**Kick-off: six-rotor crop-spraying drone**

Our buyer equips contractors who spray small, steep and wet fields that a tractor can't enter. A crew of two works from a van and flies dozens of short trips a day. They need a battery-driven, six-rotor spraying drone. We plan for 300 a year.

**Work**
- Carries 16 litres (16 kg) of liquid and sprays at least 8 L/min.
- Hovers at least 7 minutes on one pack, starting with a full tank.
- Full thrust is at least twice the take-off weight, and the frame carries it.
- Weighs at most 28 kg with its battery and an empty tank.

**Fits with**
- The crews' packs: 44.4 V, 22 Ah, 170 x 240 x 120 mm, 6.1 kg. A pack is changed with the tank in place.
- Their guidance kit, whose two positioning antennas must stand at least 600 mm apart.
- Filling from a can or hose, through an opening of at least 65 mm, with the pack fitted.

**Size**
- At most 2.7 m across the turning propellers, for the landing mat.
- Packed for the van: at most 1.2 x 1.2 m and 0.75 m high. One person packs it without tools, and nothing comes off.
- At least 80 mm between the ground and anything but the landing gear, for stubble.

**Conditions**
- Survives a 3 g landing with a full tank.
- Lives in sun, crop chemicals and spray drift, and is rinsed with a garden hose. Pressure washers are excluded.
- A motor or its controller is changed in the field without cutting or soldering a lead.

Materials, processes and suppliers are open. Please come back with a layout, the sums behind it, and a plain list of what isn't yet proved.

The designer's answer:

**What the brief loads onto the frame**

I budget 23.7 kg with the battery, so 39.7 kg at take-off. Hover is 39.7 x 9.81 / 6 = 65 N a rotor. Twice the take-off weight takes 130 N a rotor; with a margin, I size the frame for 150 N and call that full thrust. In a 3 g landing, the tank, liquid, battery and pumps (25 kg) pull down with 740 N.

**1. Propeller size against arm length**

In a hexagon, neighbouring rotors stand as far apart as the arms are long. With 825 mm arms, 742 mm propellers leave 83 mm between tips, and the span is 2 x (825 + 371) = 2,392 mm.
- 610 mm propellers would need 742/610 = 1.22 times the ideal hover power.
- Filling the 2.7 m mat allows about 840 mm propellers and 12 % less power, but the arms grow by 100 mm, and their bending moment with them.

**2. Tank low, battery on top of it**

From the ground up: radar at 96 mm, tank from 166 to 371 mm, battery to 495 mm, frame underside at 519 mm, arm axes at 545 mm. A pack behind the tank would sit some 216 mm aft and pull the empty machine's balance back by 6.1 x 216 / 23.7 = 56 mm. On the tank it is 62 mm aft, which is 16 mm. It tips in from the rear over a 6 mm stop. The filler stands ahead of it, with a 75 mm bore.

**3. Arms that fold halfway out**

- Hinged 150 mm from the centre and swung level by 115 degrees, the pods would stand 627 mm out and pass 1.2 m.
- Folded down from there, a 675 mm arm would meet the ground.
- With the hinge at 443 mm, a 115-degree swing puts each pod 471 mm from the centre. The blades fold back along the arm.

**4. A hinge inside a union nut**

At full thrust the fold carries 150 x 0.382 = 57 N m. A fork and a tongue in 7075 aluminium share a 4 mm coiled spring pin, whose friction is meant to hold a folded arm (to be tested in the van). A sleeve nut with a 46 x 3 mm thread draws their faces together; to fold, it unscrews and slides back, 45 mm in all, and stays on the arm. An outside latch would put this moment through small levers and pins; the nut holds the whole rim. A dowel takes twist.

**5. Aluminium tubes**

The arms are 40 mm tubes of 6061-T6 aluminium with 1.5 mm walls. At the root clamp's edge, 150 N x 699 mm / 1,683 mm³ = 62 MPa at full thrust and 27 MPa in hover, against a yield strength of 276 MPa. Phenolic laminate of the same size would save about 1 kg and doesn't conduct where the leads run. But I allow it only 50 MPa, which it passes at about 120 N a rotor, short of twice the take-off weight.

**6. Two plates to hold six roots**

Each root moment, 150 x 0.724 = 109 N m, becomes a pair of 2.4 kN forces in two 3 mm laminate plates 46 mm apart. One plate would have to take it in bending. Extruded half clamps grip the tubes between the plates. A stop screw in a slot at each tube's end sets the rotor upright.

**7. Direct-drive pods that unplug**

- Ideal hover power is 65^1.5 / √(2 x 1.225 x 0.432) = about 510 W a rotor. At a rotor efficiency of 0.65 and 3,040 rpm, the shaft needs 2.46 N m; the motor is rated at 2.5 and peaks at 5.5 N m.
- With 85 % for motor and controller, a rotor draws 21 A and all six 125 A; pumps and avionics add 4 A, which makes 129 A for the machine. Each controller is rated at 80 A.
- Two 6901 bearings, 22 mm between centres, carry the shaft. A clip under the lower one takes the thrust.
- Each 68 g blade pulls with about 0.068 x 0.166 x 471² = 2.5 kN at 4,500 rpm. A hardened 10 mm sleeve carries that; the M6 bolt only clamps it.
- The controller hangs under the pod's deck, which cools it. Its plugs pass the openings in the pod.

**8. Nozzles in the downwash**

Four twin nozzles hang under the side and rear motors, 825 and 412 mm either side of the centre line. A spray boom of that width would need folds of its own. Two 5 L/min pumps feed them, each through a flow meter.

**9. Legs tied by crossbars**

Two bent 18 mm aluminium hoops form the skids. In a 3 g landing each leg takes about 292 N, 206 mm outside its top. Without the crossbars, the floor plate would have to hold 60 N m at each socket. Side rails welded into the hoops carry the tank on four hooks. A front hook brings 247 N, the rail sees 30.5 N m, and 30.5 N m / 275 mm³ = 111 MPa, against 276 MPa for aged 6061.

**10. Keeping spray out**

The floor plate fills the canopy to within 2 mm, and a sponge strip shuts the gap. Rubber collars close the arm openings. The lower shell drains through two 6 mm holes. Tank gaskets are FKM, for the chemicals.

**How the pieces are made, at 300 a year**

- Body and battery plates: routed from laminate; no tooling.
- Arm tubes: sawn and drilled in a jig.
- Root clamps, pod caps, tank hangers: sawn from extrusions, so each needs a constant section.
- Fold parts, stator carriers, bells, shafts: turned first, then milled, drilled or ground.
- Pod bases and propeller hubs: milled.
- Canopy and lower shell: ASA, vacuum formed with draft.
- Pod covers, camera housing, filler cap: injection moulded; the cap's thread is cut afterwards.
- Tank: HDPE, rotationally moulded, with blind bosses for all 16 inserts. Both necks are turned and spin welded on.
- Hoops: bent soft, welded to their rails, then aged together.
- Lead guide, bushes, antenna clamps: sintered nylon.
- Bought: stators and rotor rings, controllers, blades, pumps, nozzles, radar, avionics, connectors and fittings.

**Leads and hoses**

Two power leads and a signal lead run inside each arm. As the tubes conduct, each lead has its own braid as far as the fold, and one braid holds all three from there to the pod. A coil in the inner tube gives the length that folding draws. The battery joins through an anti-spark plug rated at 250 A, and a nylon guide carries its leads clear of the clamps. Clear 8 mm hoses run outside the arms, where a leak shows.

**Order of assembly**

1. Saddles, brackets, distribution board and landing gear onto the floor plate.
2. Each arm with its pod, complete; laid on its stop screw and clamped before the next.
3. Lead guide, lower shell, upper plate, battery socket, access plate.
4. Tank with pumps, radar and battery plate; hung on the rails. Then the crossbars.
5. Nozzles, hoses, antennas, avionics.
6. Canopy, propellers, filler cap, battery.

For service, the canopy comes off and the access plate opens the board; three screws open a pod.

**Check against the brief**

- 16 litres: estimated up to the neck; to be tested by filling.
- 8 L/min: pumps rated at 10 together; to be tested through the nozzles.
- 7 minutes: 80 % of 22 Ah at 129 A gives 8.2, or 7.5 if the machine weighs 26 kg dry; to be tested.
- Twice the take-off weight: this takes 130 N a rotor, which the arm tubes carry. **Missed** in the drive. The motor then needs about 4.9 N m at 4,300 rpm, under its 5.5 N m peak but close to the 4,440 rpm that it runs unloaded at 44.4 V. Only 1.4 V is left to drive 52 A through each motor, and less once the pack sags, so a winding with more rpm/V has to be worked out, at more motor current, for which the phase plugs must be checked. The machine then draws about 350 A, which its 250 A plug and slow fuse pass only briefly. So that the fuse doesn't open and drop the machine, the flight controller must end the burst after 5 seconds and then hold thrust to 1.5 times the take-off weight, at about 230 A; these limits have yet to be set up and tested. At 26 kg the need becomes 137 N a rotor, which takes 5.2 of the motor's 5.5 N m; to be tested.
- 28 kg: 23.7 kg budgeted, but it may come nearer 26 kg; to be weighed.
- Pack: met in size, and changed from the rear with the tank in place. The lower shell's screw heads are sunk in dishes, and the tipped pack passes the shell by nearly 4 mm. Standing proud, the heads would leave only about 2 mm, and a swollen lithium pack could rub on them and catch fire. One that has swollen by more than 4 mm still rubs, though on smooth plastic, so the crews must be told to take swollen packs out of use. The model assumes that the packs have its anti-spark plug and a 250 A fuse; the buyer has to be asked.
- Filler: 75 mm bore, but the lower shell hangs about 90 mm above its rear half, so a can must pour in from the front; to be tested.
- Antennas 600 mm apart: met, 690 mm.
- 2.7 m span: met, 2,392 mm.
- Packed size: met, about 1,040 mm across the folded pods and 664 mm high, against 1,200 and 750 mm. No tools, nothing removed. Whether one person can fold it and lift its 23.7 kg into the van is to be tried.
- 80 mm clearance: met, 96 mm under the radar.
- 3 g landing: the rail holds by the sum above; legs, hooks, inserts, welds and floor plate await a drop test.
- Splash, sun and chemicals: to be tested.
- Motor or controller change: met; every lead between them and the arm has a plug.

Weak spots:
- A hand-tight fold nut (4 N m) clamps with roughly 0.7 kN; at full thrust the bending pulls on the nut with at least 57 / 0.0215 = 2.7 kN. Hover alone pulls with 1.2 kN, so the faces part slightly on one side in every flight. The stresses in thread, lip and pin have to be worked out for that, and the clamping force raised if they are too high; then the fold needs a fatigue test. Only friction keeps the nut from turning, so it is checked before each flight. If it backs off, the arm can fold in flight. A lock against that is **missed**: a hand-worked catch must hold the nut wherever it comes tight, let it slide back for folding and stay on the arm, and its shape has to be worked out. The model below has neither this catch nor the motors' new winding, and both hold up its release.
- Hover torque with a full tank is close to the motor's rating, reaches it if the machine weighs 24.3 kg dry, and passes it by 4 % at 26 kg. The motor with the new winding must therefore be rated above 2.6 N m.
- The centre screws of the three clockwise rotors have right-hand threads. They are thread-locked, and four hub screws carry the torque.
- The filler cap has only about 2.6 mm of wall beside its thread; its stress when screwed down hard has to be worked out.
- The tank has no baffles; slosh is to be tested in flight.
- The battery plug is the only isolator on the machine. It lies within the propellers' ring, as does every place for a switch on the machine, so the handset's stop switch must latch all six controllers off while a hand is there, and they must start latched off when a pack is plugged in. The model shows only that the switch cuts the drives; both latches have to be added and proved before release.

design.py (build123d, millimetres) builds the pieces and their assembly, and ends with product, the parts list, where each made piece names the folder of its shop programs. Its other words: bodies: what moves as one, the first standing still; joins: how the copies of a body hold; joints: a tree, each at 0 in the pose drawn; stops: copies that meet at the end of a range; cables: drawn only; order: each copy with the way it comes from, and how far; show: about six seconds of the product at work; carries: the load of its use; yearly: how many are made in a year; spec: the ratings, loads, sizes and flows of such a product; drives: what moves each axis; tools: tool points with their payload; balances: it walks, flies, swims or balances. Part 1 of 4:

FILE: design.py
"""Six-rotor agricultural sprayer, 16 litres: folding arms, direct-drive pods, tank, two pumps, four twin nozzles."""
from functools import cache
from math import atan2, cos, degrees, hypot, radians, sin, sqrt, tan

from build123d import *


# Layout. The nose points to -y; arm 1 points to +x and the others follow anticlockwise.
ARM_Z = 545
ROTOR_R = 825
ARM_ANGLES = [60 * k for k in range(6)]
BETWEEN_ARMS = [30 + a for a in ARM_ANGLES]
NOZZLE_ARMS = [0, 1, 2, 3]
ROTOR_ANGLES = [96, 150, 31, 95, 150, 33]
TUBE_D, TUBE_WALL = 40, 1.5
TUBE_BORE = TUBE_D - 2 * TUBE_WALL
CLEAR = {3: 3.4, 4: 4.5, 5: 5.5, 6: 6.4}  # clearance holes
PITCH = {3: 0.5, 4: 0.7, 5: 0.8, 6: 1}

# Centre plates, arm clamps and distribution board
PLATE_T = 3
CLAMP_H, CLAMP_W, CLAMP_GAP, CLAMP_BACK, CLAMP_EAR = 23, 60, 1, 43, 10
CLAMP_R, CLAMP_L = 101, 50
CLAMP_BOLTS, CLAMP_HOLES = ([(x, y) for x in (-16, 17) for y in (-out, out)] for out in (25.5, 15))
CLAMP_DOWELS, DOWEL_SEAT, DOWEL_SLIP, DOWEL_DEPTH = [(0, -15), (0, 15)], 2.99, 3.05, 5
TUBE_START, KEY_W, KEY_L = 77, 3.1, 4.5  # a slot in the tube's end sits on the stop screw, which sets the rotor upright before the clamp is closed
STOP_X = TUBE_START + KEY_L - CLAMP_R
FLOOR_Z, ROOF_Z = ARM_Z - CLAMP_H, ARM_Z + CLAMP_H  # the inner faces of the two plates
UNDER_Z, DECK_Z = FLOOR_Z - PLATE_T, ROOF_Z + PLATE_T
RIM_GAP, RIM_SEAL = 2, 3  # the lower plate fills the canopy, and a sponge strip on its edge shuts the gap
UPPER_PLAN = [(52, 140), (96, 114), (129, 66)]
HATCH_R, HATCH_GAP = 68, 0.5
HATCH_SLOTS, HATCH_SLOT = [(0, -40), (0, 40)], (44, 12)
POST_R, POST_LOW = 56, 6
BOARD_R, BOARD_T = 72, 2
BOARD_Z = FLOOR_Z + POST_LOW
BOARD_TOP = BOARD_Z + BOARD_T
POWER_R, SIGNAL_AT = 47, (48, 16)
XT60_PITCH, XT30_PITCH = 7.2, 5
BATTERY_PADS, BATTERY_HOLE, MAIN_LEAD_D = [(-8, 28), (8, 28)], 7, 10
AUX_PLUGS = [(-20, -8), (0, 4), (20, -8)]
HEADER_AT = (0, -28)
GUIDE_Y, GUIDE_L, GUIDE_STEM, GUIDE_HEAD, GUIDE_THROAT, GUIDE_SCREW_X, MAIN_LEAD_Z = 85, 16, 20, 31, 8, 5.5, 561.5
INLET_Y, INLET_SCREW_X, INLET_W, INLET_H, INLET_ENDS, INLET_PITCH = 132, 26, 44, 20, (-12, 24), 20  # QS12 socket
INLET_Z = ROOF_Z - INLET_H / 2
LOOM_X, LOOM_Y, LOOM_D, COAX_HOLE, COAX_D = 103, 60, 23, 10, 2.5
LOOM_HOLES = [(x, y) for x in (-LOOM_X, LOOM_X) for y in (-LOOM_Y, LOOM_Y)]
# where each lead lies in the front left hole, and its diameter
PUMP_LEADS, COMMAND_LEADS, METER_LEADS = ([(-x, y, d), (x, y, d)] for x, y, d in ((2.3, 0, 4), (1.6, 4, 2.5), (3.1, -4, 2.5)))
RADAR_LEAD, BOX_LEAD, PUCK_LEAD, RTK_LEAD = (0, -4.4, 2.5), (6.4, 0, 3), (-6.4, 0, 3), (0, -7.6, COAX_D)
COAX_HOLES = [(LOOM_X, RTK_LEAD[1] - LOOM_Y), (-LOOM_X - 4, LOOM_Y + 4)]
GROMMET_WALL, GROMMET_LIP = 1.5, 1.2
AERIALS = [(116, 39), (-116, 39), (116, -39)]
PAD_SIZE, PAD_T = (36, 26), 4
RADIO_Y, RECEIVER_Y = 114, -112
PADS = [(0, 0, 0), (CLAMP_R, 0, 90), (-CLAMP_R, 0, 90), (0, RADIO_Y, 0), (0, RECEIVER_Y, 0)]  # controller, power module, hub, radio, receiver

# Canopy, camera and lower shell
SHELL_T, CANOPY_T, SHELL_DRAFT, SHELL_EDGE = 2, 1.3, 3, 9
SOFT_T, SQUEEZED = 1.5, 1.35  # rubber washers and gasket on the formed shells
CANOPY_Z = 512
NOSE_Y, CHEEK_X, WAIST_X, FACET_R = 163, 144, 138, 172
CANOPY_PLAN = [(62, NOSE_Y), (122, 128), (CHEEK_X, 95), (CHEEK_X, 74), (WAIST_X, 55)]  # the rear half mirrors the front
CANOPY_SIDE = [(-190, 580), (-64, 640), (78, 641), (190, 578)]
CANOPY_FRONT = [(170, 580), (120, 606), (88, 660)]
VALLEY, VALLEY_AT, VALLEY_RISE = [(62, 0), (104, 60)], (0, -125, 610), 5
CROWN_SIDE = [(-142, 575), (-117, 624), (-20, 642), (62, 645), (104, 600), (106, 575)]
CROWN_FRONT, CROWN_BLEND = [(58, 565), (26, 660)], 4
ARCH_W = 46
PLUG_WINDOW, PLUG_WINDOW_R = (INLET_W + 2 * GROMMET_WALL, INLET_H + 2 * GROMMET_WALL), 5.5
COLLAR_W, COLLAR_T = 53, 3
COLLAR_PRESS = 0.3  # the collar lies on the canopy wall as a lip and shuts its arch
BRACKET_FOOT, BRACKET_H, BRACKET_T, BRACKET_W, BRACKET_HOLE = 20, 20, 3, 14, 13
BRACKETS = [(x, y, 90 - 90 * x // CHEEK_X) for x in (CHEEK_X, -CHEEK_X) for y in (-84, 84)] + [(x, NOSE_Y, 90) for x in (-40, 40)]
CAMERA_Z, CAMERA_W, CAMERA_H, CAMERA_D, LAMP_X, LAMP_D, LENS_BARREL = 566, 97, 31, 28, 33, 18, 20
CAMERA_HUMP = [(31, 2), (20, CAMERA_H / 2 + 4)]
CAMERA_SCREWS = [(-17, 0), (17, 0)]
BELLY_Z, BELLY_FLOOR, BELLY_W, CHIN_Z = UNDER_Z - 3, 503, 168, 455
BELLY_SIDE = [(-152, 550), (-146, CHIN_Z), (-78, CHIN_Z), (-68, BELLY_FLOOR), (82, BELLY_FLOOR), (87, 550)]
BELLY_POSTS = [(x, y) for x in (-62, 62) for y in (-38, 38)]
DISH_MOUTH, DISH_R, DISH_H = 7, 5, 4  # each shell screw is sunk in a dish, clear of the tipped battery
SHELL_SEAT = BELLY_FLOOR + DISH_H
CHIN_DRAINS, CHIN_DRAIN_D = [(x, -112) for x in (-65, 65)], 6  # wash water runs out at the lowest place, to either side of the filler

# Fold: a hinge hidden inside the sleeve
FOLD_R, FOLD_ANGLE = 443, 115  # it stops just before the pod meets the next arm
PIN_Y, PIN_D, PIN_L = 15, 4, 22
PIN_FITTED, PIN_BORE = 4.04, 2.2
KNUCKLE_R, TONGUE_W, KNUCKLE_PLAY = 5, 11, 0.2
FOLD_D, FOLD_BORE, PLUG_BORE = 43, 18, 24
PLUG_D = TUBE_BORE - 0.2  # room for the glue
BUSH_BORE, BUSH_L, BUSH_MOUTH, BUSH_SLIT, BUSH_SUNK = 11, 10, 3, 4.2, 0.3
STEP_X, STEP_Y = 10.2, 9.8
FORK_L, TONGUE_L, PLUG_L = 25, 24, 40
THREAD_D, THREAD_PITCH, THREAD_X, RELIEF_L = 46, 3, -12, 4  # stub trapezoidal thread on the fork, greased
THREAD_ROOT, THREAD_NUT, THREAD_TIP, THREAD_ANGLE, THREAD_TAKE_UP = 43.2, 46.3, 1.2, 30, 0.08
SHOULDER_X, LIP_BORE = 16, 40.4  # where the sleeve's lip pulls on the tongue
SEAL_X, SEAL_W = 20.5, 2.6
SEAL_RAMP, SEAL_RAMP_ANGLE = 1.5, 18  # the greased ring rides up a lead-in on the tongue's neck, and up another on the outer tube's end
SEAL_RAMP_R = TUBE_D / 2 - SEAL_RAMP * tan(radians(SEAL_RAMP_ANGLE))
CROSS_X, CROSS_TOP, CROSS_HEAD, CROSS_HOLE, CROSS_RELIEF = 28, 19.75, 6.72, 5, 4.6  # sunk heads bear on the tube and lie flush, for the sleeve slides over them
CROSS_SINK = CROSS_HEAD + TUBE_D - 2 * CROSS_TOP
DOWEL_L, DOWEL_OUT, DOWEL_GLUED = 12, 3, 4.05
SLEEVE_X, SLEEVE_D, SLEEVE_TAIL, SLEEVE_MOUTH, SLEEVE_LEAD_IN = -24, 52, 48, 47, 2.5
SLEEVE_BORE, RIB_L, RIBS, FLUTE_D, FLUTE_DEPTH = 43.4, 35, 20, 8, 1.1
SLEEVE_TRAVEL = 45
RELIEF_CHAMFER = 1.5  # the nut's last turn runs out on a chamfer

# Motor pod, about the rotor's axis at the level of the arm
POD_D, POD_TOP, POD_FOOT, DECK_T, POD_CAVITY = 93, 5, -16, 4, 88
POD_MOUTH, POD_NECK = -90, -50
EAR_W, EAR_T, CAP_EAR_T = 63, 9, 5
POD_SCREWS = [(x, y) for x in (-82, -70) for y in (-26.5, 26.5)]
POD_PIN_X, POD_WINDOW_D, POD_WINDOW_X = -72, 9, (-82, -62)
LEAD_Z, LEAD_WAY, LEAD_LINER = -7, (22, 11), (1.2, 8)  # an XT60 plug passes
PHASE_AT, PHASE_WAY, PHASE_PITCH, PHASE_Z = (4, 34), (24, 10), 5.6, -8.5  # an MR60 plug passes
POD_BLEND, TROUGH_BLEND = 25, 5.2
COVER_H, COVER_T, COVER_SCREW_R, DRAIN_AT = 8, 3, 35, (22, 0)
COVER_ANGLES = [0, 125, 235]
COVER_BLEND, COVER_BOSS_BLEND = COVER_T / 2, 0.5  # inside radii
LENS_X, LENS_D = -25, 12
ESC_SIZE, ESC_AT, ESC_EARS, ESC_EAR_T = (44, 40, 14), (7, -9), [(7, -34), (22, 16)], 3
PLUG_IN, PLUG_OUT, SUPPLY_AT, COMMAND_AT, LAMP_AT = 7, 8, (0, -8), (0, -1.5), (-17, -7)  # sockets in the controller's back
CARRIER_PILOT, CARRIER_FOOT, CARRIER_SCREW_R = 30, 50, 18.5
STATOR_D, STATOR_BORE, STATOR_H, STATOR_Z, SLOTS = 81, 46, 18, 12, 36
BEARING_D, BEARING_W, SHAFT_D = 24, 6, 12  # 6901
BEARING_SEAT = BEARING_D - 0.01  # K7
BEARING_Z = [3, 25]
CARRIER_TOP = BEARING_Z[1] + BEARING_W
BELL_D, BELL_BORE, BELL_Z, BELL_TOP, BELL_T = 90, 87, 7, 40, 6
VANES, VANE_T, FAN_R, FAN_DEPTH, FAN_CORNER = 12, 3, (22, 42), 3.5, 3.2  # a radial fan under the bell's top draws air up through the windings
VENT_Z, VENT_H, VENT_CUTTER, VENT_FLOOR = 33.5, 3.5, 25, 40.5  # and throws it out at the seam under the rim, which is a row of slits
RING_Z, RING_H, MAGNETS = 10, 22, 42
SHAFT_END, SHAFT_COLLAR, SHAFT_TOP, SHAFT_PRESS = -0.5, 15.5, 42, 12.04
CLIP_GROOVE, CLIP_T, SHIM_T = 9, 1.1, 0.3  # the shim is picked to take up the end play

# Propeller
PIVOT_X, HUB_W, HUB_H, HUB_FLANGE, HUB_FLANGE_T, HUB_BLOCK = 36, 22, 13, 40, 4, 44
HUB_WAIST, HUB_RECESS = 18, (40, 12)
PIVOT_D, PIVOT_FIT, WASHER_D, PILOT_DEPTH = 6, 10, 20, 2.5
PIVOT_SLEEVE_D, PIVOT_SLEEVE_L, HUB_SPIGOT = 9.95, 12, 1.5  # the blade turns on a hardened sleeve, which the bolt clamps between hub and plate
WAVE_T, WAVE_GAP = 0.5, 1.1  # a wave washer sets the blade's friction, and has travel left both ways for the scatter and swelling of the nylon
HUB_SCREWS = [(x, y) for x in (-7, 7) for y in (-14.5, 14.5)]
ROOT_T, WASHER_T, HUB_PLATE_T = 6, 0.8, 4
BLADE_Z = BELL_TOP + HUB_H + WASHER_T + ROOT_T / 2
HUB_TOP = BLADE_Z + ROOT_T / 2 + WASHER_T + WAVE_GAP
PLATE_SPIGOT = BELL_TOP + HUB_H - HUB_SPIGOT + PIVOT_SLEEVE_L - HUB_TOP
BLADE_FOLD = 103
# from the pivot, leading edge, trailing edge, thickness, pitch angle
BLADE_ROWS = [(14, 10, -10, 5.6, 0), (32, 12, -17, 5.8, 11), (52, 15, -29, 6, 18), (78, 19, -38, 5.6, 19), (112, 22, -37, 5, 17), (155, 21, -33, 4.4, 14),
              (205, 18, -27, 3.6, 11), (255, 15, -21, 2.9, 9), (295, 13, -16, 2.3, 8), (318, 12, -13, 1.9, 7), (330, 9, -10, 1.5, 7), (335, 4, -5, 1, 7)]

# Nozzle drop, about the rotor's axis at the level of the arm
POD_BOTTOM = POD_FOOT - COVER_H
SOCKET_D, SOCKET_TIP, SOCKET_L, SOCKET_SCREW_Y = 26, 21, 48, 8
ROD_D, ROD_BORE, ROD_TOP, ROD_END = 16, 13, -45, -150
ROD_SCREW_Z, NOZZLE_SCREW_Z, ROD_SLOT_Z, ROD_SLOT = -63, -143, -88, (24, 7)
VALVE_Z, FORK_Z, TIP_ANGLE, TIP_OUT = -162, -202, 45, 20
COUPLER_AT, COUPLER_DIP = (-46, 0, -66), 22

# Landing gear
LEG_D, LEG_WALL, LEG_BEND = 18, 2, 45
LEG_X, LEG_Y, LEAN_X, LEAN_Y = 100, 108, 22, 23
LEG_SOCKET_D, LEG_SOCKET_L, LEG_IN, LEG_BOLT = 28, 52, 22, 40
LEG_SCREWS = [(-3, -7), (-3, 7)]
BAR_Z, BAR_L, BAR_H, BAR_T = 216, 416, 30, 3
RAIL_Z, RAIL_D, RAIL_WALL, HANGER_Y, RAIL_VENT = 279, 16, 2, (-45, 90), 3
LINER_T, CLIP_REACH, CLIP_STRIP, CLIP_TAB = 2.5, 14, 0.6, 1.3
BRANCH_Y, BRANCH_D = -100, 17
HOOK_W, HOOK_R, HOOK_BACK, HOOK_PLAY, HOOK_PIN = 20, 13, 12.5, 0.2, 4.2
HANGER_W, HANGER_T, HANGER_DROP, HANGER_PITCH, HANGER_FOOT, FOOT_GAP, TANK_OFF = 36, 5, 22, 24, 25, 0.5, 12

# Tank, light-stabilised, 16 litres up to the neck
TANK_T, TANK_EDGE, TANK_BROW = 4, 14, 70
TANK_W, TANK_L, SUMP_Z, TANK_TOP = 2 * (LEG_X + (UNDER_Z - RAIL_Z) * tan(radians(LEAN_X)) - TANK_OFF), 406, 166, 371
TANK_SIDE = [(-TANK_L / 2, 280), (-TANK_L / 2, 216), (-88, SUMP_Z), (92, SUMP_Z), (156, 226), (156, 290), (116, TANK_TOP), (-42, TANK_TOP)]
TANK_FRONT = [(56, SUMP_Z), (TANK_W / 2, 241), (TANK_W / 2, 284), (146, TANK_TOP)]
TANK_PLAN, TANK_CORNER = [(195, -212), (195, 280)], 105  # rounds the front corners only
FILLER_AT, FILLER_TILT = (0, -143, 341), 10
BOSS_W, BOSS_BLEND = 118, 6
NECK_D, NECK_BORE, NECK_HOLE, NECK_H, NECK_FLANGE = 90, 75, 82, 22, 2.5
CAP_D, CAP_H, CAP_T, CAP_RIBS, GASKET_T, CAP_PITCH = 100, 23, 2.5, 16, 2, 3
CAP_RING_W, CAP_RING_H = 3, 1.2
VENTS = [(-20, 18), (8, 27)]
OUTLET_D, OUTLET_BORE, OUTLET_HOLE, OUTLET_H, OUTLET_Y, OUTLET_PITCH = 36, 24, 30, 18, 50, 2
TOP_NUTS = [(x, y) for x in (-98, 98) for y in (-14, 84)]
SUMP_NUTS = [(x, y) for x in (-36, 36) for y in (-70, 0)]
NUT_D, NUT_L, NUT_PITCH, NUT_FLANGE = 10, 10, 2, 1.5  # self-tapping inserts
NUT_POCKET, NUT_DEPTH, NUT_WALL = 8.5, 11, 3.7  # each in a blind moulded boss, so that no fixing breaks the wall
BATTERY, BATTERY_Y, STRAP_Y, STRAP_W, STRAP_T = (170, 240, 120), 62, (14, 126), 25, 1.2
TRAY_W, TRAY_END, TRAY_TAPER, TRAY_Z = 214, 104, 38, TANK_TOP + NUT_FLANGE
BATTERY_STOP, BATTERY_PLAY, BATTERY_STOP_X, BATTERY_TIP = (90, 10, 6), 1, (-36, 36), 1.6  # the pack is tipped over the rear stop
PUMP_X, PUMP_Y, PUMP_DROP, PUMP_PLATE_T, BARB_Y = 83, -152, 32, 3, 128
PUMP_SCREWS = [(x, y) for x in (-28, 28) for y in (50, 98)]
PUMP_PLATE_Z = SUMP_Z - NUT_FLANGE - PUMP_PLATE_T
PUMP_PLATE_EDGE = 0.4  # both faces are chamfered, for hands and leads pass the edges
METER_X, METER_SCREW_Y = 168, 17
RADAR, RADAR_Y, RADAR_DROP, RADAR_POSTS = (64, 76, 20), -130, 45, [(-20, -102), (20, -102)]

# Antennas and ties
RTK_R, RTK_D, RTK_SEAT, RTK_TOP = 345, 27, 48, 97
MAST_R, MAST_Y, MAST_D, MAST_FOOT, MAST_TOP = 308, -13, 6, 22, 112
RING_D, PINCH_Y, INSERT_D = 47, 28, 5
HOSE_D = 8
TIES, TIE_W = [(0, 250), (3, 250), (1, 330), (2, 330), *((k, 632) for k in NOZZLE_ARMS)], 5
LEG_TIES, LOOM_TIE_Z, LOOM_TIE_TURN, BOX_Z = (458, 299), 345, -12, 300
HOSE_SIDE, HOSE_OUT = 215, 24.2  # where the hose lies round the tube

LOW = (Align.CENTER, Align.CENTER, Align.MIN)
HIGH = (Align.CENTER, Align.CENTER, Align.MAX)
HERE = Location()
TO_X, TO_MINUS_X, TO_Y, TO_MINUS_Y, FLIP = Rot(0, 90, 0), Rot(0, -90, 0), Rot(-90, 0, 0), Rot(90, 0, 0), Rot(180, 0, 0)  # where they turn +z


def polar(radius, angle):
    return (radius * cos(radians(angle)), radius * sin(radians(angle)))


def four_ways(quarter):
    """A plan that is symmetric both ways, anticlockwise, from its corners in the first quadrant."""
    right = [(x, -y) for x, y in quarter] + quarter[::-1]
    return right + [(-x, -y) for x, y in right]


def rounded(points, radius, inset=0):
    """A polygon with round corners, moved in by inset."""
    with BuildSketch() as sketch:
        Polygon(*points, align=None)
        if radius:
            fillet(sketch.vertices(), radius)
        if inset:
            offset(amount=-inset, kind=Kind.INTERSECTION)
    face = sketch.sketch.face()
    return face if face.normal_at().Z > 0 else -face


def turned(profile, axis=Axis.Z):
    """A body of revolution from (radius, length) corners, about z or x."""
    with BuildPart() as body:
        with BuildSketch(Plane.XZ):
            Polygon(*(profile if axis == Axis.Z else [(a, r) for r, a in profile]), align=None)
        revolve(axis=axis)
    return body.part


def creases(part, least=5):
    """The edges at which two faces meet at an angle."""
    sides = {}
    for face in part.faces():
        for edge in face.edges():
            sides.setdefault(edge, []).append(face.normal_at(edge @ 0.5))
    return [edge for edge, normals in sides.items() if len(normals) == 2 and normals[0].get_angle(normals[1]) > least]


def mirrored(half):
    """An outline that is symmetric about its upright axis, from its right half."""
    return half + [(-x, z) for x, z in half[::-1]]


def bores(places, diameter, depth):
    """Cutters for holes that go down from each place."""
    return [(p if isinstance(p, Location) else Pos(p)) * Solid.make_cylinder(diameter / 2, depth, Plane.XY.offset(-depth)) for p in places]


def spot(place, x=0, y=0, z=0):
    return tuple((place * Pos(x, y, z)).position)


def way(place, x=0, y=0, z=1):
    return tuple((place * Pos(x, y, z)).position - place.position)


# Frames
ARMS = [Pos(0, 0, ARM_Z) * Rot(0, 0, a) for a in ARM_ANGLES]
CLAMPS = [arm * Pos(CLAMP_R, 0, 0) for arm in ARMS]
FOLDS = [arm * Pos(FOLD_R, 0, 0) for arm in ARMS]
PODS = [arm * Pos(ROTOR_R, 0, 0) for arm in ARMS]
ROTORS = [Pos(pod.position) * Rot(0, 0, a) for pod, a in zip(PODS, ROTOR_ANGLES)]
PIVOTS = [[rotor * Rot(0, 0, a) * Pos(PIVOT_X, 0, 0) for a in (0, 180)] for rotor in ROTORS]
DROPS = [PODS[k] * Rot(0, 0, 180) for k in NOZZLE_ARMS]
NOZZLES = [Pos(drop.position) for drop in DROPS]
BOARD_POSTS = [polar(POST_R, a) for a in BETWEEN_ARMS]
HATCH_POSTS, BOARD_BOLT = BOARD_POSTS[:1] + BOARD_POSTS[2:], BOARD_POSTS[1]  # a nut takes the post's place under the battery leads
WALL_LEAN = tan(radians(SHELL_DRAFT))
TAIL = Pos(0, NOSE_Y - (INLET_Z - CANOPY_Z) * WALL_LEAN, INLET_Z) * Rot(SHELL_DRAFT - 90, 0, 0)
NOSE = Pos(0, (CAMERA_Z - CANOPY_Z) * WALL_LEAN - NOSE_Y, CAMERA_Z) * Rot(90 - SHELL_DRAFT, 0, 0)
CAMERA = NOSE * Pos(0, 0, SQUEEZED)
COLLARS = [arm * Pos((FACET_R if k % 3 else WAIST_X) - (ARM_Z - CANOPY_Z) * WALL_LEAN - COLLAR_PRESS, 0, 0) * Rot(0, -SHELL_DRAFT, 0) * Plane.YZ.location for k, arm in enumerate(ARMS)]
BRACKET_PLACES = [Pos(x, y, FLOOR_Z) * Rot(0, 0, a) * Pos(-CANOPY_T - (FLOOR_Z - CANOPY_Z) * WALL_LEAN, 0, 0) for x, y, a in BRACKETS]
BRACKET_FACE = Rot(0, -SHELL_DRAFT, 0) * Pos(0, 0, BRACKET_HOLE) * TO_X
LEG_TILT = degrees(atan2(hypot(tan(radians(LEAN_X)), tan(radians(LEAN_Y))), 1))
LEG_TURN = degrees(atan2(tan(radians(LEAN_Y)), tan(radians(LEAN_X))))
LEG_TOPS = [Pos(sx * LEG_X, sy * LEG_Y, UNDER_Z) * Rot(0, 0, 90 - 90 * sx + sx * sy * LEG_TURN) for sx, sy in ((1, -1), (1, 1), (-1, 1), (-1, -1))]
LEGS = [top * Rot(0, -LEG_TILT, 0) for top in LEG_TOPS]


def leg_point(z, sy=-1):
    """The centre of a right leg at height z."""
    return Vector(LEG_X + (UNDER_Z - z) * tan(radians(LEAN_X)), sy * (LEG_Y + (UNDER_Z - z) * tan(radians(LEAN_Y))), z)


BARS = [Rot(0, 0, a) * Pos(0, leg_point(BAR_Z).Y, BAR_Z) * Rot(-LEAN_Y, 0, 0) * Pos(0, LEG_D / 2 + LINER_T, 0) for a in (0, 180)]
CLIP_LEAN = degrees(atan2(tan(radians(LEAN_X)) * cos(radians(LEAN_Y)), 1))
BAR_BOLT_X = leg_point(BAR_Z).X - (LEG_D / 2 + CLIP_REACH) / cos(radians(CLIP_LEAN))
CLIPS = [bar * Rot(0, a, 0) * Pos(BAR_BOLT_X, 0, 0) * Rot(0, CLIP_LEAN * (1 if a else -1), 0) for bar in BARS for a in (0, 180)]
RAIL_X, RAIL_END = leg_point(RAIL_Z).X, -leg_point(RAIL_Z).Y
HANGERS = [Pos(s * RAIL_X, y, RAIL_Z) * Rot(0, 0, 90 - 90 * s) for s in (1, -1) for y in HANGER_Y]  # on the rail's axis, x outward
HANGER_HOLES = [Pos(NUT_FLANGE - TANK_OFF + HANGER_T, s * HANGER_PITCH / 2, -HANGER_DROP) * TO_X for s in (-1, 1)]
HANGER_SCREWS, HOOK_SCREW = [h * p for h in HANGERS for p in HANGER_HOLES], Pos(HOOK_BACK, 0, 0) * TO_X
NUT_PLACES = [*(p * Pos(0, 0, -HANGER_T - NUT_FLANGE) for p in HANGER_SCREWS), *(Pos(x, y, SUMP_Z) * FLIP for x, y in SUMP_NUTS), *(Pos(x, y, TANK_TOP) for x, y in TOP_NUTS)]
BRANCHES = [Pos(s * (RAIL_X + (RAIL_D + BRANCH_D) / 2), BRANCH_Y, RAIL_Z) for s in (1, -1)]
FILLER = Pos(FILLER_AT) * Rot(FILLER_TILT, 0, 0)
MOUTH = FILLER * Pos(0, 0, NECK_H)
SUMP = Pos(0, OUTLET_Y, SUMP_Z) * FLIP
OUTLET = Pos(0, OUTLET_Y, SUMP_Z - OUTLET_H)
PUMPS = [Pos(s * PUMP_X, PUMP_Y, PUMP_PLATE_Z - PUMP_DROP) for s in (1, -1)]
METERS = [Pos(s * METER_X, PUMP_Y + BARB_Y, PUMP_PLATE_Z - PUMP_DROP) for s in (1, -1)]
RTK_PLACES = [Pos(s * RTK_R, 0, ARM_Z) for s in (1, -1)]
MODULES = [Pos(x, y, DECK_Z + PAD_T) * Rot(0, 0, a) for x, y, a in PADS]
MAST_PLACE = ARMS[4] * Pos(MAST_R, 0, 0)


# ---------------------------------------------------------------- covers
@cache
def canopy_body(inset=0, foot=CANOPY_Z):
    """The canopy as a solid: faceted walls, a roof with two ridges and two valleys, and the raised crown between them."""
    with BuildPart() as body:
        with BuildSketch(Plane.XY.offset(foot)):
            add(rounded(four_ways(CANOPY_PLAN), 0, inset + (foot - CANOPY_Z) * WALL_LEAN))
        extrude(amount=150, taper=SHELL_DRAFT)
        with BuildSketch(Plane.YZ):
            add(rounded([(CANOPY_SIDE[0][0], 400), (CANOPY_SIDE[-1][0], 400), *CANOPY_SIDE[::-1]], 0, inset))
        extrude(amount=200, both=True, mode=Mode.INTERSECT)
        with BuildSketch(Plane.XZ):
            add(rounded(mirrored([(CANOPY_FRONT[0][0], 400), *CANOPY_FRONT]), 0, inset))
        extrude(amount=200, both=True, mode=Mode.INTERSECT)
        with BuildSketch(Plane(Pos(VALLEY_AT) * Rot(90 + VALLEY_RISE, 0, 0))):
            add(rounded(mirrored(VALLEY), SHELL_EDGE, -inset))
        extrude(amount=320, both=True, mode=Mode.SUBTRACT)
        fillet([e for e in creases(body.part) if e.center().Z > foot + 1], SHELL_EDGE - inset)
    with BuildPart() as crown:
        with BuildSketch(Plane.YZ):
            add(rounded(CROWN_SIDE[::-1], 0, inset))
        extrude(amount=100, both=True)
        with BuildSketch(Plane.XZ):
            add(rounded(mirrored(CROWN_FRONT), 0, inset))
        extrude(amount=200, both=True, mode=Mode.INTERSECT)
        fillet([e for e in creases(crown.part) if e.center().Z > CROWN_SIDE[0][1] + 5], SHELL_EDGE - 2 - inset)
    with BuildPart() as whole:
        add(body.part)
        add(crown.part)
        fillet([e for e in creases(whole.part) if e.center().Z > foot + 1], CROWN_BLEND + inset)
    return whole.part


def arch(width, foot):
    """An arch about an arm's axis, open down to foot."""
    with BuildSketch() as sketch:
        Circle(width / 2)
        Rectangle(width, foot, align=(Align.CENTER, Align.MAX))
    return sketch.sketch


def make_canopy():
    with BuildPart() as canopy:
        add(canopy_body())
        add(canopy_body(CANOPY_T, CANOPY_Z - 1), mode=Mode.SUBTRACT)
        for arm in ARMS:
            with BuildSketch(Plane(arm * Pos(120, 0, 0) * Plane.YZ.location)):
                add(arch(ARCH_W, 40))
            extrude(amount=70, mode=Mode.SUBTRACT)
        with BuildSketch(Plane.XZ.offset(10 - NOSE_Y)):
            with Locations((0, INLET_Z)):
                RectangleRounded(*PLUG_WINDOW, PLUG_WINDOW_R)
        extrude(amount=-20, mode=Mode.SUBTRACT)
        add(bores([p * BRACKET_FACE * Pos(0, 0, 4) for p in BRACKET_PLACES], CLEAR[3], 6), mode=Mode.SUBTRACT)
        add(bores([NOSE * Pos(x, y, 2) for x, y in CAMERA_SCREWS], CLEAR[3], 6), mode=Mode.SUBTRACT)
        add(bores([NOSE * Pos(0, 0, 2)], 10, 6), mode=Mode.SUBTRACT)
    return canopy.part


@cache
def belly_body(inset=0, rim=BELLY_Z):
    """The lower shell as a solid: shallow over the battery, with a deep chin in front of it."""
    with BuildPart() as body:
        with BuildSketch(Plane.YZ):
            add(rounded(BELLY_SIDE, SHELL_EDGE + 3, inset))
        extrude(amount=100, both=True)
        with BuildSketch(Plane.XZ):
            add(rounded(mirrored([(BELLY_W / 2 - 4, 440), (BELLY_W / 2 + 2, 554)]), 0, inset))
        extrude(amount=200, both=True, mode=Mode.INTERSECT)
        fillet(creases(body.part), SHELL_EDGE - inset)
        with Locations(*[(x, y, BELLY_FLOOR + inset) for x, y in BELLY_POSTS]):
            Cone(DISH_MOUTH + 0.62 * inset, DISH_R + 0.62 * inset, DISH_H, align=LOW, mode=Mode.SUBTRACT)
        for z, radius in ((0, 3 - inset), (DISH_H, 0.5 + inset)):  # the dish's mouth, then its floor
            fillet([e for e in creases(body.part) if abs(e.center().Z - BELLY_FLOOR - inset - z) < 0.01], radius)
        split(bisect_by=Plane.XY.offset(rim), keep=Keep.BOTTOM)
    return body.part


def make_lower_shell():
    with BuildPart() as shell:
        add(belly_body())
        add(belly_body(SHELL_T, BELLY_Z + 1), mode=Mode.SUBTRACT)
        add(bores([(x, y, SHELL_SEAT + 4) for x, y in BELLY_POSTS], CLEAR[3], 6), mode=Mode.SUBTRACT)
        add(bores([(x, y, CHIN_Z + SHELL_T) for x, y in CHIN_DRAINS], CHIN_DRAIN_D, SHELL_T), mode=Mode.SUBTRACT)
    return shell.part


def make_arm_collar():
    with BuildPart() as collar:
        with BuildSketch():
            add(arch(COLLAR_W, ARM_Z - CANOPY_Z))
            Circle(TUBE_D / 2 - 0.3, mode=Mode.SUBTRACT)
        extrude(amount=COLLAR_T)
    return collar.part


CAMERA_FRONT = CAMERA_D - 1.5 - SHELL_T  # inside of the front wall
CAMERA_EYES = [(-LAMP_X, LAMP_D + 0.3), (0, LENS_BARREL + 0.3), (LAMP_X, LAMP_D + 0.3)]


def make_camera_housing():
    """A shell whose open back lies on the nose at z = 0."""
    hump = mirrored(CAMERA_HUMP)
    with BuildPart() as housing:
        with BuildSketch():
            SlotOverall(CAMERA_W, CAMERA_H)
        extrude(amount=CAMERA_D, taper=1)
        fillet(housing.edges().group_by(Axis.Z)[-1], 2)
        with BuildSketch():
            add(rounded(hump, 3))
        extrude(amount=CAMERA_D - 8, taper=1)
        with BuildSketch(Plane.XY.offset(CAMERA_D)):
            SlotOverall(CAMERA_W - 7, CAMERA_H - 7)
        extrude(amount=-1.5, mode=Mode.SUBTRACT)
        with BuildSketch():
            SlotOverall(CAMERA_W - 2 * SHELL_T, CAMERA_H - 2 * SHELL_T)
        extrude(amount=CAMERA_FRONT, taper=1, mode=Mode.SUBTRACT)
        with BuildSketch():
            add(rounded(hump, 3, SHELL_T))
        extrude(amount=CAMERA_D - 8 - SHELL_T, taper=1, mode=Mode.SUBTRACT)
        for x, d in CAMERA_EYES:
            add(bores([(x, 0, CAMERA_D)], d, 5), mode=Mode.SUBTRACT)
        with Locations(*CAMERA_SCREWS):  # bosses
            add(turned([(1.15, 0), (2.6, 0), (2.9, CAMERA_FRONT), (0.95, CAMERA_FRONT)]))
    return housing.part


def make_camera_gasket():
    """Keeps rain from the cable hole in the nose"""
    with BuildPart() as gasket:
        with BuildSketch():
            SlotOverall(CAMERA_W, CAMERA_H)
            add(rounded(mirrored(CAMERA_HUMP), 3))
            Circle(5, mode=Mode.SUBTRACT)
            with Locations(*CAMERA_SCREWS):
                Circle(2, mode=Mode.SUBTRACT)
        extrude(amount=SOFT_T)
    return gasket.part


# ---------------------------------------------------------------- tank
@cache
def tank_body(inset=0):
    """The tank as a solid, with the seat for its filler."""
    with BuildPart() as body:
        with BuildSketch(Plane.YZ):
            add(rounded(TANK_SIDE, 0, inset))
        extrude(amount=200, both=True)
        fillet(body.edges().filter_by(Axis.X).sort_by_distance((0, *TANK_SIDE[0]))[0], TANK_BROW - inset)
        with BuildSketch(Plane.XZ):
            add(rounded(mirrored(TANK_FRONT), 0, inset))
        extrude(amount=220, both=True, mode=Mode.INTERSECT)
        with BuildSketch():
            add(rounded(mirrored(TANK_PLAN), TANK_CORNER, inset))
        extrude(amount=400, mode=Mode.INTERSECT)
        fillet(creases(body.part), TANK_EDGE - inset)
    with BuildPart() as boss:
        with BuildSketch(Plane(FILLER * Pos(0, 20, -inset))):
            RectangleRounded(BOSS_W - 2 * inset, BOSS_W + 34 - 2 * inset, 30 - inset)
        extrude(amount=-85)
        fillet(boss.faces().sort_by(Axis.Z)[-1].edges(), 8 - inset)
    with BuildPart() as tank:
        add(body.part)
        add(boss.part)
        fillet(creases(tank.part), BOSS_BLEND + inset)
    return tank.part


def insert_pockets():
    return bores(NUT_PLACES, NUT_POCKET, NUT_DEPTH)


def make_tank():
    """The wall grows round each pin of the mould as a closed boss."""
    r, end = NUT_POCKET / 2 + NUT_WALL, -NUT_DEPTH - NUT_WALL
    with BuildPart() as boss:
        with BuildSketch(Plane.XZ) as section:
            Polygon((0, -2), (r + 1, -2), (r + 1, -TANK_T), (r, -TANK_T - 1), (r, end), (0, end), align=None)
            fillet(section.vertices().sort_by_distance((r, end))[0], NUT_WALL)
        revolve(axis=Axis.Z)
    with BuildPart() as tank:
        add(tank_body())
        add(tank_body(TANK_T), mode=Mode.SUBTRACT)
        add([p * boss.part for p in NUT_PLACES])
        add(insert_pockets(), mode=Mode.SUBTRACT)
        add(bores([FILLER], NECK_HOLE, TANK_T), mode=Mode.SUBTRACT)
        add(bores([SUMP], OUTLET_HOLE, TANK_T), mode=Mode.SUBTRACT)
    return tank.part


def neck_outside(d, pitch, height, hole):
    """A threaded neck for spin welding, from its mouth to its spigot; the flange lies on the tank at z = 0."""
    root, relief = d / 2 - 0.7 * pitch, NECK_FLANGE + 1.7 * pitch
    return [(d / 2 - 0.5 * pitch, height), (d / 2, height - 0.5 * pitch), (d / 2, relief), (root, relief), (root, NECK_FLANGE), (d / 2 + 4, NECK_FLANGE), (d / 2 + 4, 0), (hole / 2 - 0.05, 0), (hole / 2 - 0.05, -TANK_T)]


NECK_OUTSIDE, OUTLET_OUTSIDE = neck_outside(NECK_D, CAP_PITCH, NECK_H, NECK_HOLE), neck_outside(OUTLET_D, OUTLET_PITCH, OUTLET_H, OUTLET_HOLE)


def make_filler_neck():
    return turned([*NECK_OUTSIDE, (NECK_BORE / 2, -TANK_T), (NECK_BORE / 2, NECK_H)])


def make_outlet_neck():
    return turned([*OUTLET_OUTSIDE, (OUTLET_BORE / 2, -TANK_T), (OUTLET_BORE / 2, OUTLET_H)])


CAP_RIM, CAP_CORE, CAP_RELIEF = CAP_T - CAP_H, NECK_D / 2 - 0.5413 * CAP_PITCH, (-1.5, -6.5)


def filler_cap_blank():
    """As moulded; z = 0 is the face that presses the gasket."""
    wall, lean, crest = CAP_D / 2 - 2.3, CAP_H * tan(radians(0.7)), CAP_T + CAP_RING_H
    with BuildPart() as cap:
        add(turned([(0, 0), (CAP_CORE, 0), (CAP_CORE + lean, CAP_RIM), (wall, CAP_RIM), (wall - lean, crest), (wall - CAP_RING_W, crest), (wall - CAP_RING_W - 0.5, CAP_T), (0, CAP_T)]))
        fillet(cap.edges().group_by(Axis.Z)[-1], 0.8)
        with BuildSketch(Plane.XY.offset(CAP_RIM)):
            Circle(CAP_D / 2 + 1.5)
            Circle(NECK_D / 2 + 1, mode=Mode.SUBTRACT)
        extrude(amount=2.5)
        with BuildSketch(Plane.XY.offset(CAP_RIM + 1)):
            with PolarLocations(wall + 0.6, CAP_RIBS):
                RectangleRounded(5.4, 2.8, 1.1)
        extrude(amount=CAP_H - 1, taper=1)
        add(bores([(x, y, CAP_T) for x, y in VENTS], 4, CAP_T), mode=Mode.SUBTRACT)
    return cap.part


def make_filler_cap():
    r = NECK_D / 2
    with BuildPart() as cap:
        add(filler_cap_blank())
        add(turned([(0, CAP_RELIEF[0]), (r + 0.2, CAP_RELIEF[0]), (r + 0.2, CAP_RELIEF[1]), (r, CAP_RELIEF[1]), (r, CAP_RIM), (0, CAP_RIM)]), mode=Mode.SUBTRACT)
    return cap.part


def ring(outside, bore, thickness):
    with BuildPart() as part:
        with BuildSketch():
            Circle(outside / 2)
            Circle(bore / 2, mode=Mode.SUBTRACT)
        extrude(amount=thickness)
    return part.part


def make_filler_gasket():
    return ring(NECK_D - 2.6, NECK_BORE, GASKET_T)


def make_outlet_gasket():
    return ring(OUTLET_D - 2.6, OUTLET_D - 14.6, GASKET_T)


def make_outlet_cap():
    """z = 0 is the face that presses the gasket"""
    r = OUTLET_D / 2
    return turned([(5, -8), (r + 4, -8), (r + 4, 14.5), (r + 3.5, 15), (r, 15), (r, 4), (r + 0.3, 4), (r + 0.3, 0.5), (r - 1.1, 0.5), (r - 1.1, 0), (5, 0)])


# ---------------------------------------------------------------- centre body
def plan_of(places):
    return [(p.position.X, p.position.Y) for p in places]


CLAMP_POINTS = plan_of(c * Pos(x, y) for c in CLAMPS for x, y in CLAMP_HOLES)
DOWEL_POINTS = plan_of(c * Pos(x, y) for c in CLAMPS for x, y in CLAMP_DOWELS)
GUIDE_SCREWS, INLET_SCREWS = ([(-x, y), (x, y)] for x, y in ((GUIDE_SCREW_X, GUIDE_Y), (INLET_SCREW_X, INLET_Y)))
BATTERY_STOPS = [Pos(0, BATTERY_Y + s * ((BATTERY[1] + BATTERY_STOP[1]) / 2 + BATTERY_PLAY), TRAY_Z + PLATE_T) for s in (-1, 1)]
BATTERY_STOP_SCREWS = plan_of(p * Pos(x, 0) for p in BATTERY_STOPS for x in BATTERY_STOP_X)
BRACKET_SCREW = Pos(6 - BRACKET_FOOT, 0, 0)
LOWER_HOLES = {
    CLEAR[3]: BOARD_POSTS + BELLY_POSTS + plan_of(c * Pos(STOP_X, 0) for c in CLAMPS) + plan_of(p * BRACKET_SCREW for p in BRACKET_PLACES) + GUIDE_SCREWS,
    DOWEL_SLIP: DOWEL_POINTS,
    CLEAR[4]: CLAMP_POINTS,
    CLEAR[5]: plan_of(top * Pos(x, y) for top in LEG_TOPS for x, y in LEG_SCREWS),
    6.5: AERIALS,
}
UPPER_HOLES = {CLEAR[3]: plan_of(CLAMPS) + INLET_SCREWS, CLEAR[4]: CLAMP_POINTS + plan_of(c * Pos(x, y) for c in CLAMPS for x, y in CLAMP_BOLTS)}  # a key reaches each clamp screw
HATCH_HOLES = {CLEAR[3]: HATCH_POSTS}
TRAY_HOLES = {CLEAR[4]: BATTERY_STOP_SCREWS, CLEAR[5]: TOP_NUTS}


def drilled(outline, holes, thickness=PLATE_T):
    """A flat plate from its outline and a table of holes."""
    with BuildPart() as plate:
        with BuildSketch():
            add(outline)
            for diameter, points in holes.items():
                with Locations(*points):
                    Circle(diameter / 2, mode=Mode.SUBTRACT)
        extrude(amount=thickness)
    return plate.part


def twelve_sided(radius):
    return rounded([polar(radius, 30 * k) for k in range(12)], 10)


def floor_plan(gap):
    """An outline that runs that far inside the canopy's wall."""
    return rounded(four_ways(CANOPY_PLAN), SHELL_EDGE, CANOPY_T + (FLOOR_Z - CANOPY_Z) * WALL_LEAN + gap)


def make_lower_plate():
    return drilled(floor_plan(RIM_GAP), {**LOWER_HOLES, LOOM_D: LOOM_HOLES[:1], COAX_HOLE: COAX_HOLES})


def make_upper_plate():
    with BuildSketch() as outline:
        add(rounded(four_ways(UPPER_PLAN), 10))
        add(twelve_sided(HATCH_R), mode=Mode.SUBTRACT)
    return drilled(outline.sketch, {**UPPER_HOLES, LOOM_D: LOOM_HOLES})


def make_access_plate():
    with BuildSketch() as outline:
        add(twelve_sided(HATCH_R - HATCH_GAP))
        with Locations(*HATCH_SLOTS):
            RectangleRounded(*HATCH_SLOT, 4, mode=Mode.SUBTRACT)
    return drilled(outline.sketch, HATCH_HOLES)


def make_battery_plate():
    end = BATTERY[1] / 2 + BATTERY_PLAY + BATTERY_STOP[1] + 1
    with BuildSketch() as outline:
        with Locations((0, BATTERY_Y)):
            add(rounded(four_ways([(TRAY_END / 2, end), (TRAY_W / 2, end - TRAY_TAPER)]), 12))
        with Locations(*[(s * (BATTERY[0] / 2 + 2.3), y) for s in (-1, 1) for y in STRAP_Y]):
            RectangleRounded(5, STRAP_W + 5, 2.2, mode=Mode.SUBTRACT)
        with Locations(*[(x, (STRAP_Y[0] + STRAP_Y[1]) / 2) for x in (-42, 42)]):
            RectangleRounded(56, 66, 10, mode=Mode.SUBTRACT)
    return drilled(outline.sketch, TRAY_HOLES)


def make_battery_stop():
    with BuildPart() as stop:
        Box(*BATTERY_STOP, align=LOW)
        add(bores([(x, 0, BATTERY_STOP[2]) for x in BATTERY_STOP_X], 4, BATTERY_STOP[2]), mode=Mode.SUBTRACT)
    return stop.part


def make_lead_guide():
    """The battery leads snap into it; it carries them clear of the arm clamps and takes their weight off the board"""
    seat, top = MAIN_LEAD_D / 2 + 0.1, ROOF_Z - 0.3
    chin = ARM_Z + CLAMP_EAR + 0.3
    with BuildPart() as guide:
        with BuildSketch(Plane.XZ):
            add(rounded(mirrored([(GUIDE_STEM / 2, FLOOR_Z), (GUIDE_STEM / 2, chin), (GUIDE_HEAD / 2, chin), (GUIDE_HEAD / 2, top)]), 0))
            with Locations(*[(x, MAIN_LEAD_Z) for x, _ in BATTERY_PADS]):
                Circle(seat, mode=Mode.SUBTRACT)
                Rectangle(GUIDE_THROAT, MAIN_LEAD_D, align=(Align.CENTER, Align.MIN), mode=Mode.SUBTRACT)
            with Locations((0, FLOOR_Z + 21.5)):
                RectangleRounded(GUIDE_STEM - 6, 15, 3, mode=Mode.SUBTRACT)
        extrude(amount=GUIDE_L / 2, both=True)
        add(bores([Pos(x, 0, FLOOR_Z) * FLIP for x, _ in GUIDE_SCREWS], 2.3, 16), mode=Mode.SUBTRACT)
    return guide.part


def make_distribution_board():
    pins = plan_of(arm * Pos(POWER_R, y) for arm in ARMS for y in (-XT60_PITCH / 2, XT60_PITCH / 2)) + [(x + s * XT30_PITCH / 2, y) for x, y in AUX_PLUGS for s in (-1, 1)]
    return drilled(rounded([polar(BOARD_R, a) for a in BETWEEN_ARMS], 0), {3.2: BOARD_POSTS, 2.7: pins, BATTERY_HOLE: BATTERY_PADS}, BOARD_T)


def clamp_section():
    """The extruded half clamp, about the tube's axis."""
    with BuildSketch() as section:
        with Locations((0, CLAMP_GAP / 2)):
            Rectangle(CLAMP_BACK, CLAMP_H - CLAMP_GAP / 2, align=(Align.CENTER, Align.MIN))
            Rectangle(CLAMP_W, CLAMP_EAR - CLAMP_GAP / 2, align=(Align.CENTER, Align.MIN))
        Circle(TUBE_D / 2, mode=Mode.SUBTRACT)
        fillet(section.vertices(), 0.6)
    return section.sketch


def half_clamp(hole, lone_x):
    with BuildPart() as clamp:
        with BuildSketch(Plane.YZ):
            add(clamp_section())
        extrude(amount=CLAMP_L / 2, both=True)
        add(bores([(x, y, CLAMP_EAR) for x, y in CLAMP_BOLTS], hole, CLAMP_EAR), mode=Mode.SUBTRACT)
        add(bores([(x, y, CLAMP_H) for x, y in CLAMP_HOLES], 4, 14), mode=Mode.SUBTRACT)
        add(bores([(lone_x, 0, CLAMP_H)], 3, 6), mode=Mode.SUBTRACT)
    return clamp.part


def make_root_saddle():
    with BuildPart() as saddle:
        add(half_clamp(4, STOP_X))
        add(bores([(x, y, CLAMP_H) for x, y in CLAMP_DOWELS], DOWEL_SEAT, DOWEL_DEPTH + 1.5), mode=Mode.SUBTRACT)
    return saddle.part


def make_root_cap():
    return half_clamp(CLEAR[4], 0)


def make_canopy_bracket():
    """Its upright leans with the canopy's wall, whose inside passes through the origin."""
    top = (-BRACKET_H * sin(radians(SHELL_DRAFT)), BRACKET_H * cos(radians(SHELL_DRAFT)))
    back = (top[0] - BRACKET_T * cos(radians(SHELL_DRAFT)), top[1] - BRACKET_T * sin(radians(SHELL_DRAFT)))
    knee = (-BRACKET_T / tan(radians(45 - SHELL_DRAFT / 2)), BRACKET_T)
    with BuildPart() as bracket:
        with BuildSketch(Plane.XZ) as section:
            Polygon((-BRACKET_FOOT, 0), (0, 0), top, back, knee, (-BRACKET_FOOT, BRACKET_T), align=None)
            fillet(section.vertices().sort_by_distance((0, 0))[0], 2 * BRACKET_T)
            fillet(section.vertices().sort_by_distance(knee)[0], BRACKET_T)
        extrude(amount=BRACKET_W / 2, both=True)
        add(bores([BRACKET_FACE, BRACKET_SCREW * Pos(0, 0, BRACKET_T)], 3, BRACKET_T), mode=Mode.SUBTRACT)
    return bracket.part


def make_damping_pad():
    with BuildPart() as pad:
        with BuildSketch():
            RectangleRounded(*PAD_SIZE, 3)
            Circle(4.5, mode=Mode.SUBTRACT)
        extrude(amount=PAD_T)
    return pad.part


# ---------------------------------------------------------------- arms and folds
INNER_TUBE = dict(start=TUBE_START, end=FOLD_R - FORK_L, cross=FOLD_R - FORK_L - CROSS_X, pin=CLAMP_R, pin_hole=CLEAR[3])

OUTER_TUBE = dict(start=FOLD_R + TONGUE_L, end=ROTOR_R + POD_NECK, cross=FOLD_R + TONGUE_L + CROSS_X, pin=ROTOR_R + POD_PIN_X, pin_hole=KEY_W)
FORK_SCREWS = [Pos(-FORK_L - CROSS_X, 0, 0) * turn * Pos(0, 0, CROSS_TOP) for turn in (TO_Y, TO_MINUS_Y)]
TONGUE_SCREWS = [Pos(TONGUE_L + CROSS_X, 0, 0) * turn * Pos(0, 0, CROSS_TOP) for turn in (TO_Y, TO_MINUS_Y)]


def arm_tube(start, end, cross, pin, pin_hole):
    with BuildPart() as tube:
        with BuildSketch(Plane.YZ.offset(start)):
            Circle(TUBE_D / 2)
            Circle(TUBE_BORE / 2, mode=Mode.SUBTRACT)
        extrude(amount=end - start)
        with Locations(*[Pos(cross, 0, 0) * turn * Pos(0, 0, TUBE_D / 2) for turn in (TO_Y, TO_MINUS_Y)]):
            CounterSinkHole(CROSS_HOLE / 2, CROSS_SINK / 2, 4, 90)
        add(bores([(pin, 0, TUBE_D / 2)], pin_hole, 4), mode=Mode.SUBTRACT)
    return tube.part


def make_inner_tube():
    with BuildPart() as tube:
        add(arm_tube(**INNER_TUBE))
        with BuildSketch(Plane.XY.offset(-TUBE_D / 2)):
            with Locations((TUBE_START, 0)):
                SlotCenterToCenter(2 * KEY_L, KEY_W)
        extrude(amount=2 * TUBE_WALL, mode=Mode.SUBTRACT)
    return tube.part


TUBE_RAMP = [(SEAL_RAMP_R, OUTER_TUBE["start"]), (TUBE_D / 2, OUTER_TUBE["start"] + SEAL_RAMP)]


def make_outer_tube():
    with BuildPart() as tube:
        add(arm_tube(**OUTER_TUBE))
        add(turned([*TUBE_RAMP, (TUBE_D / 2, OUTER_TUBE["start"])], Axis.X), mode=Mode.SUBTRACT)
    return tube.part


def fold_half(profile, side, lugs, screws):
    """One half of the fold. side is the way from the split face to its plug; lugs are (from, to) along the pin."""
    with BuildPart() as blank:
        add(turned(profile, Axis.X))
    with BuildPart() as room:
        with BuildSketch(Plane.XY.offset(-30)):
            Polygon((0, -30), (0, STEP_Y), (side * STEP_X, STEP_Y), (side * STEP_X, 30), (-side * 10, 30), (-side * 10, -30), align=None)
        extrude(amount=60, dir=(0, 0, 1))
        for low, high in lugs:
            with BuildSketch(Plane.XY.offset(low)):
                with Locations((0, PIN_Y)):
                    Circle(KNUCKLE_R)
                with Locations((side * STEP_X / 2, PIN_Y)):
                    Rectangle(STEP_X, 2 * KNUCKLE_R)
                with Locations((side * STEP_X / 2, STEP_Y + 1)):
                    Rectangle(STEP_X, 2)
            extrude(amount=high - low, mode=Mode.SUBTRACT)
    with BuildPart() as half:
        add(blank.part)
        add(room.part, mode=Mode.SUBTRACT)
        with Locations(*[p * Pos(0, 0, PLUG_D / 2 - CROSS_TOP) for p in screws]):
            CounterSinkHole(1.5, CROSS_RELIEF / 2, 8, 90)
        add(bores([(0, PIN_Y, PIN_L / 2)], PIN_D, PIN_L), mode=Mode.SUBTRACT)
    return half.part


FORK_END, TONGUE_END = -FORK_L - PLUG_L, TONGUE_L + PLUG_L
FORK_OUTSIDE = [(PLUG_D / 2 - 1, FORK_END), (PLUG_D / 2, FORK_END + 1), (PLUG_D / 2, -FORK_L), (THREAD_D / 2 - 1, -FORK_L), (THREAD_D / 2, 1 - FORK_L),
                (THREAD_D / 2, THREAD_X), (FOLD_D / 2, THREAD_X + 1.5), (FOLD_D / 2, KNUCKLE_R)]
FORK_INSIDE = [(FOLD_BORE / 2, KNUCKLE_R), (FOLD_BORE / 2, -14), (PLUG_BORE / 2, -17), (PLUG_BORE / 2, FORK_END + 1), (PLUG_BORE / 2 + 1, FORK_END)]
TONGUE_OUTSIDE = [(FOLD_D / 2, -KNUCKLE_R), (FOLD_D / 2, SHOULDER_X - 0.5), (FOLD_D / 2 - 0.5, SHOULDER_X), (TUBE_D / 2, SHOULDER_X), (TUBE_D / 2, TONGUE_L - SEAL_RAMP),
                  (SEAL_RAMP_R, TONGUE_L), (PLUG_D / 2, TONGUE_L), (PLUG_D / 2, TONGUE_END - 1), (PLUG_D / 2 - 1, TONGUE_END)]
TONGUE_INSIDE = [(PLUG_BORE / 2 + 1, TONGUE_END), (PLUG_BORE / 2, TONGUE_END - 1), (PLUG_BORE / 2, 17), (FOLD_BORE / 2, 14), (FOLD_BORE / 2, -KNUCKLE_R)]
EAR_IN = TONGUE_W / 2 + KNUCKLE_PLAY / 2
NUT_START = SLEEVE_X - THREAD_PITCH
FORK_START = NUT_START - THREAD_PITCH / 2 - THREAD_TAKE_UP  # the flanks bear, as the nut is tight


def thread_groove(floor, mouth, start, turns):
    """Cutters for a right-hand groove along x, one a turn; floor and mouth are diameters."""
    half = THREAD_TIP / 2 + abs(mouth - floor) / 2 * tan(radians(THREAD_ANGLE / 2))
    with BuildPart() as turn:
        with BuildLine() as path:
            Helix(THREAD_PITCH, THREAD_PITCH, floor / 2)
        with BuildSketch(Plane.XZ):
            Polygon((floor / 2, -THREAD_TIP / 2), (mouth / 2, -half), (mouth / 2, half), (floor / 2, THREAD_TIP / 2), align=None)
        sweep(path=path.line, is_frenet=True)
    return [Pos(start + k * THREAD_PITCH, 0, 0) * TO_X * turn.part for k in range(turns)]


def make_fold_fork():
    with BuildPart() as fork:
        add(fold_half(FORK_OUTSIDE + FORK_INSIDE, -1, [(-PIN_L / 2, -EAR_IN), (EAR_IN, PIN_L / 2)], FORK_SCREWS))
        add(bores([Pos(0, -PIN_Y, 0) * TO_X], DOWEL_GLUED, DOWEL_L - DOWEL_OUT + 1), mode=Mode.SUBTRACT)
        for turn in thread_groove(THREAD_ROOT, THREAD_D + 0.4, FORK_START, 7):
            add(turn, mode=Mode.SUBTRACT)
    return fork.part


def make_fold_tongue():
    with BuildPart() as tongue:
        add(fold_half(TONGUE_OUTSIDE + TONGUE_INSIDE, 1, [(-TONGUE_W / 2, TONGUE_W / 2)], TONGUE_SCREWS))
        add(bores([Pos(0, -PIN_Y, 0) * TO_MINUS_X], PIN_D + 0.4, DOWEL_OUT + 1), mode=Mode.SUBTRACT)
    return tongue.part


def make_lead_bush():
    """Lines the bore at a split face, so that the leads run over a round plastic mouth; it goes over them by a slit that faces away from the pin"""
    with BuildPart() as bush:
        add(ring(FOLD_BORE - 0.1, BUSH_BORE, BUSH_L))
        mouths = [e for e in bush.edges().filter_by(GeomType.CIRCLE) if e.radius < BUSH_BORE / 2 + 0.1]
        fillet(mouths, BUSH_MOUTH)
        Box(BUSH_SLIT, FOLD_BORE, 2 * BUSH_L, align=(Align.CENTER, Align.MAX, Align.CENTER), mode=Mode.SUBTRACT)
    return bush.part


SLEEVE_OUTSIDE = [(SLEEVE_D / 2 - 1, SLEEVE_X), (SLEEVE_D / 2, SLEEVE_X + 1), (SLEEVE_D / 2, SLEEVE_X + RIB_L - 2), (SLEEVE_D / 2 - 1.3, SLEEVE_X + RIB_L),
                  (SLEEVE_TAIL / 2, TONGUE_L - 1.5), (SLEEVE_TAIL / 2 - 1.5, TONGUE_L)]
SEAL_GROOVE, RELIEF_D = (SEAL_X - SEAL_W / 2, SEAL_X + SEAL_W / 2), THREAD_NUT + 0.2
THREAD_RELIEF = (THREAD_X + RELIEF_CHAMFER, THREAD_X + RELIEF_CHAMFER + RELIEF_L)
SLEEVE_INSIDE = [(LIP_BORE / 2, TONGUE_L), (LIP_BORE / 2, SEAL_GROOVE[1]), (SLEEVE_BORE / 2, SEAL_GROOVE[1]), (SLEEVE_BORE / 2, SEAL_GROOVE[0]), (LIP_BORE / 2, SEAL_GROOVE[0]),
                 (LIP_BORE / 2, SHOULDER_X), (SLEEVE_BORE / 2, SHOULDER_X), (SLEEVE_BORE / 2, THREAD_RELIEF[1]), (RELIEF_D / 2, THREAD_RELIEF[1]), (RELIEF_D / 2, THREAD_RELIEF[0]),
                 (SLEEVE_BORE / 2, THREAD_X), (SLEEVE_BORE / 2, SLEEVE_X + SLEEVE_LEAD_IN), (SLEEVE_MOUTH / 2, SLEEVE_X)]
FLUTE_R = SLEEVE_D / 2 - FLUTE_DEPTH + FLUTE_D / 2


def make_sleeve_nut():
    """A union nut: it screws onto the fork, and its lip draws the tongue's face against the fork's. The ring in the lip seals it and keeps it from walking."""
    with BuildPart() as sleeve:
        add(turned(SLEEVE_OUTSIDE + SLEEVE_INSIDE, Axis.X))
        with BuildSketch(Plane.YZ.offset(SLEEVE_X)):
            with PolarLocations(FLUTE_R, RIBS):
                Circle(FLUTE_D / 2)
        extrude(amount=RIB_L + 1, mode=Mode.SUBTRACT)
        for turn in thread_groove(THREAD_NUT, SLEEVE_BORE - 0.4, NUT_START, 6):
            add(turn, mode=Mode.SUBTRACT)
    return sleeve.part
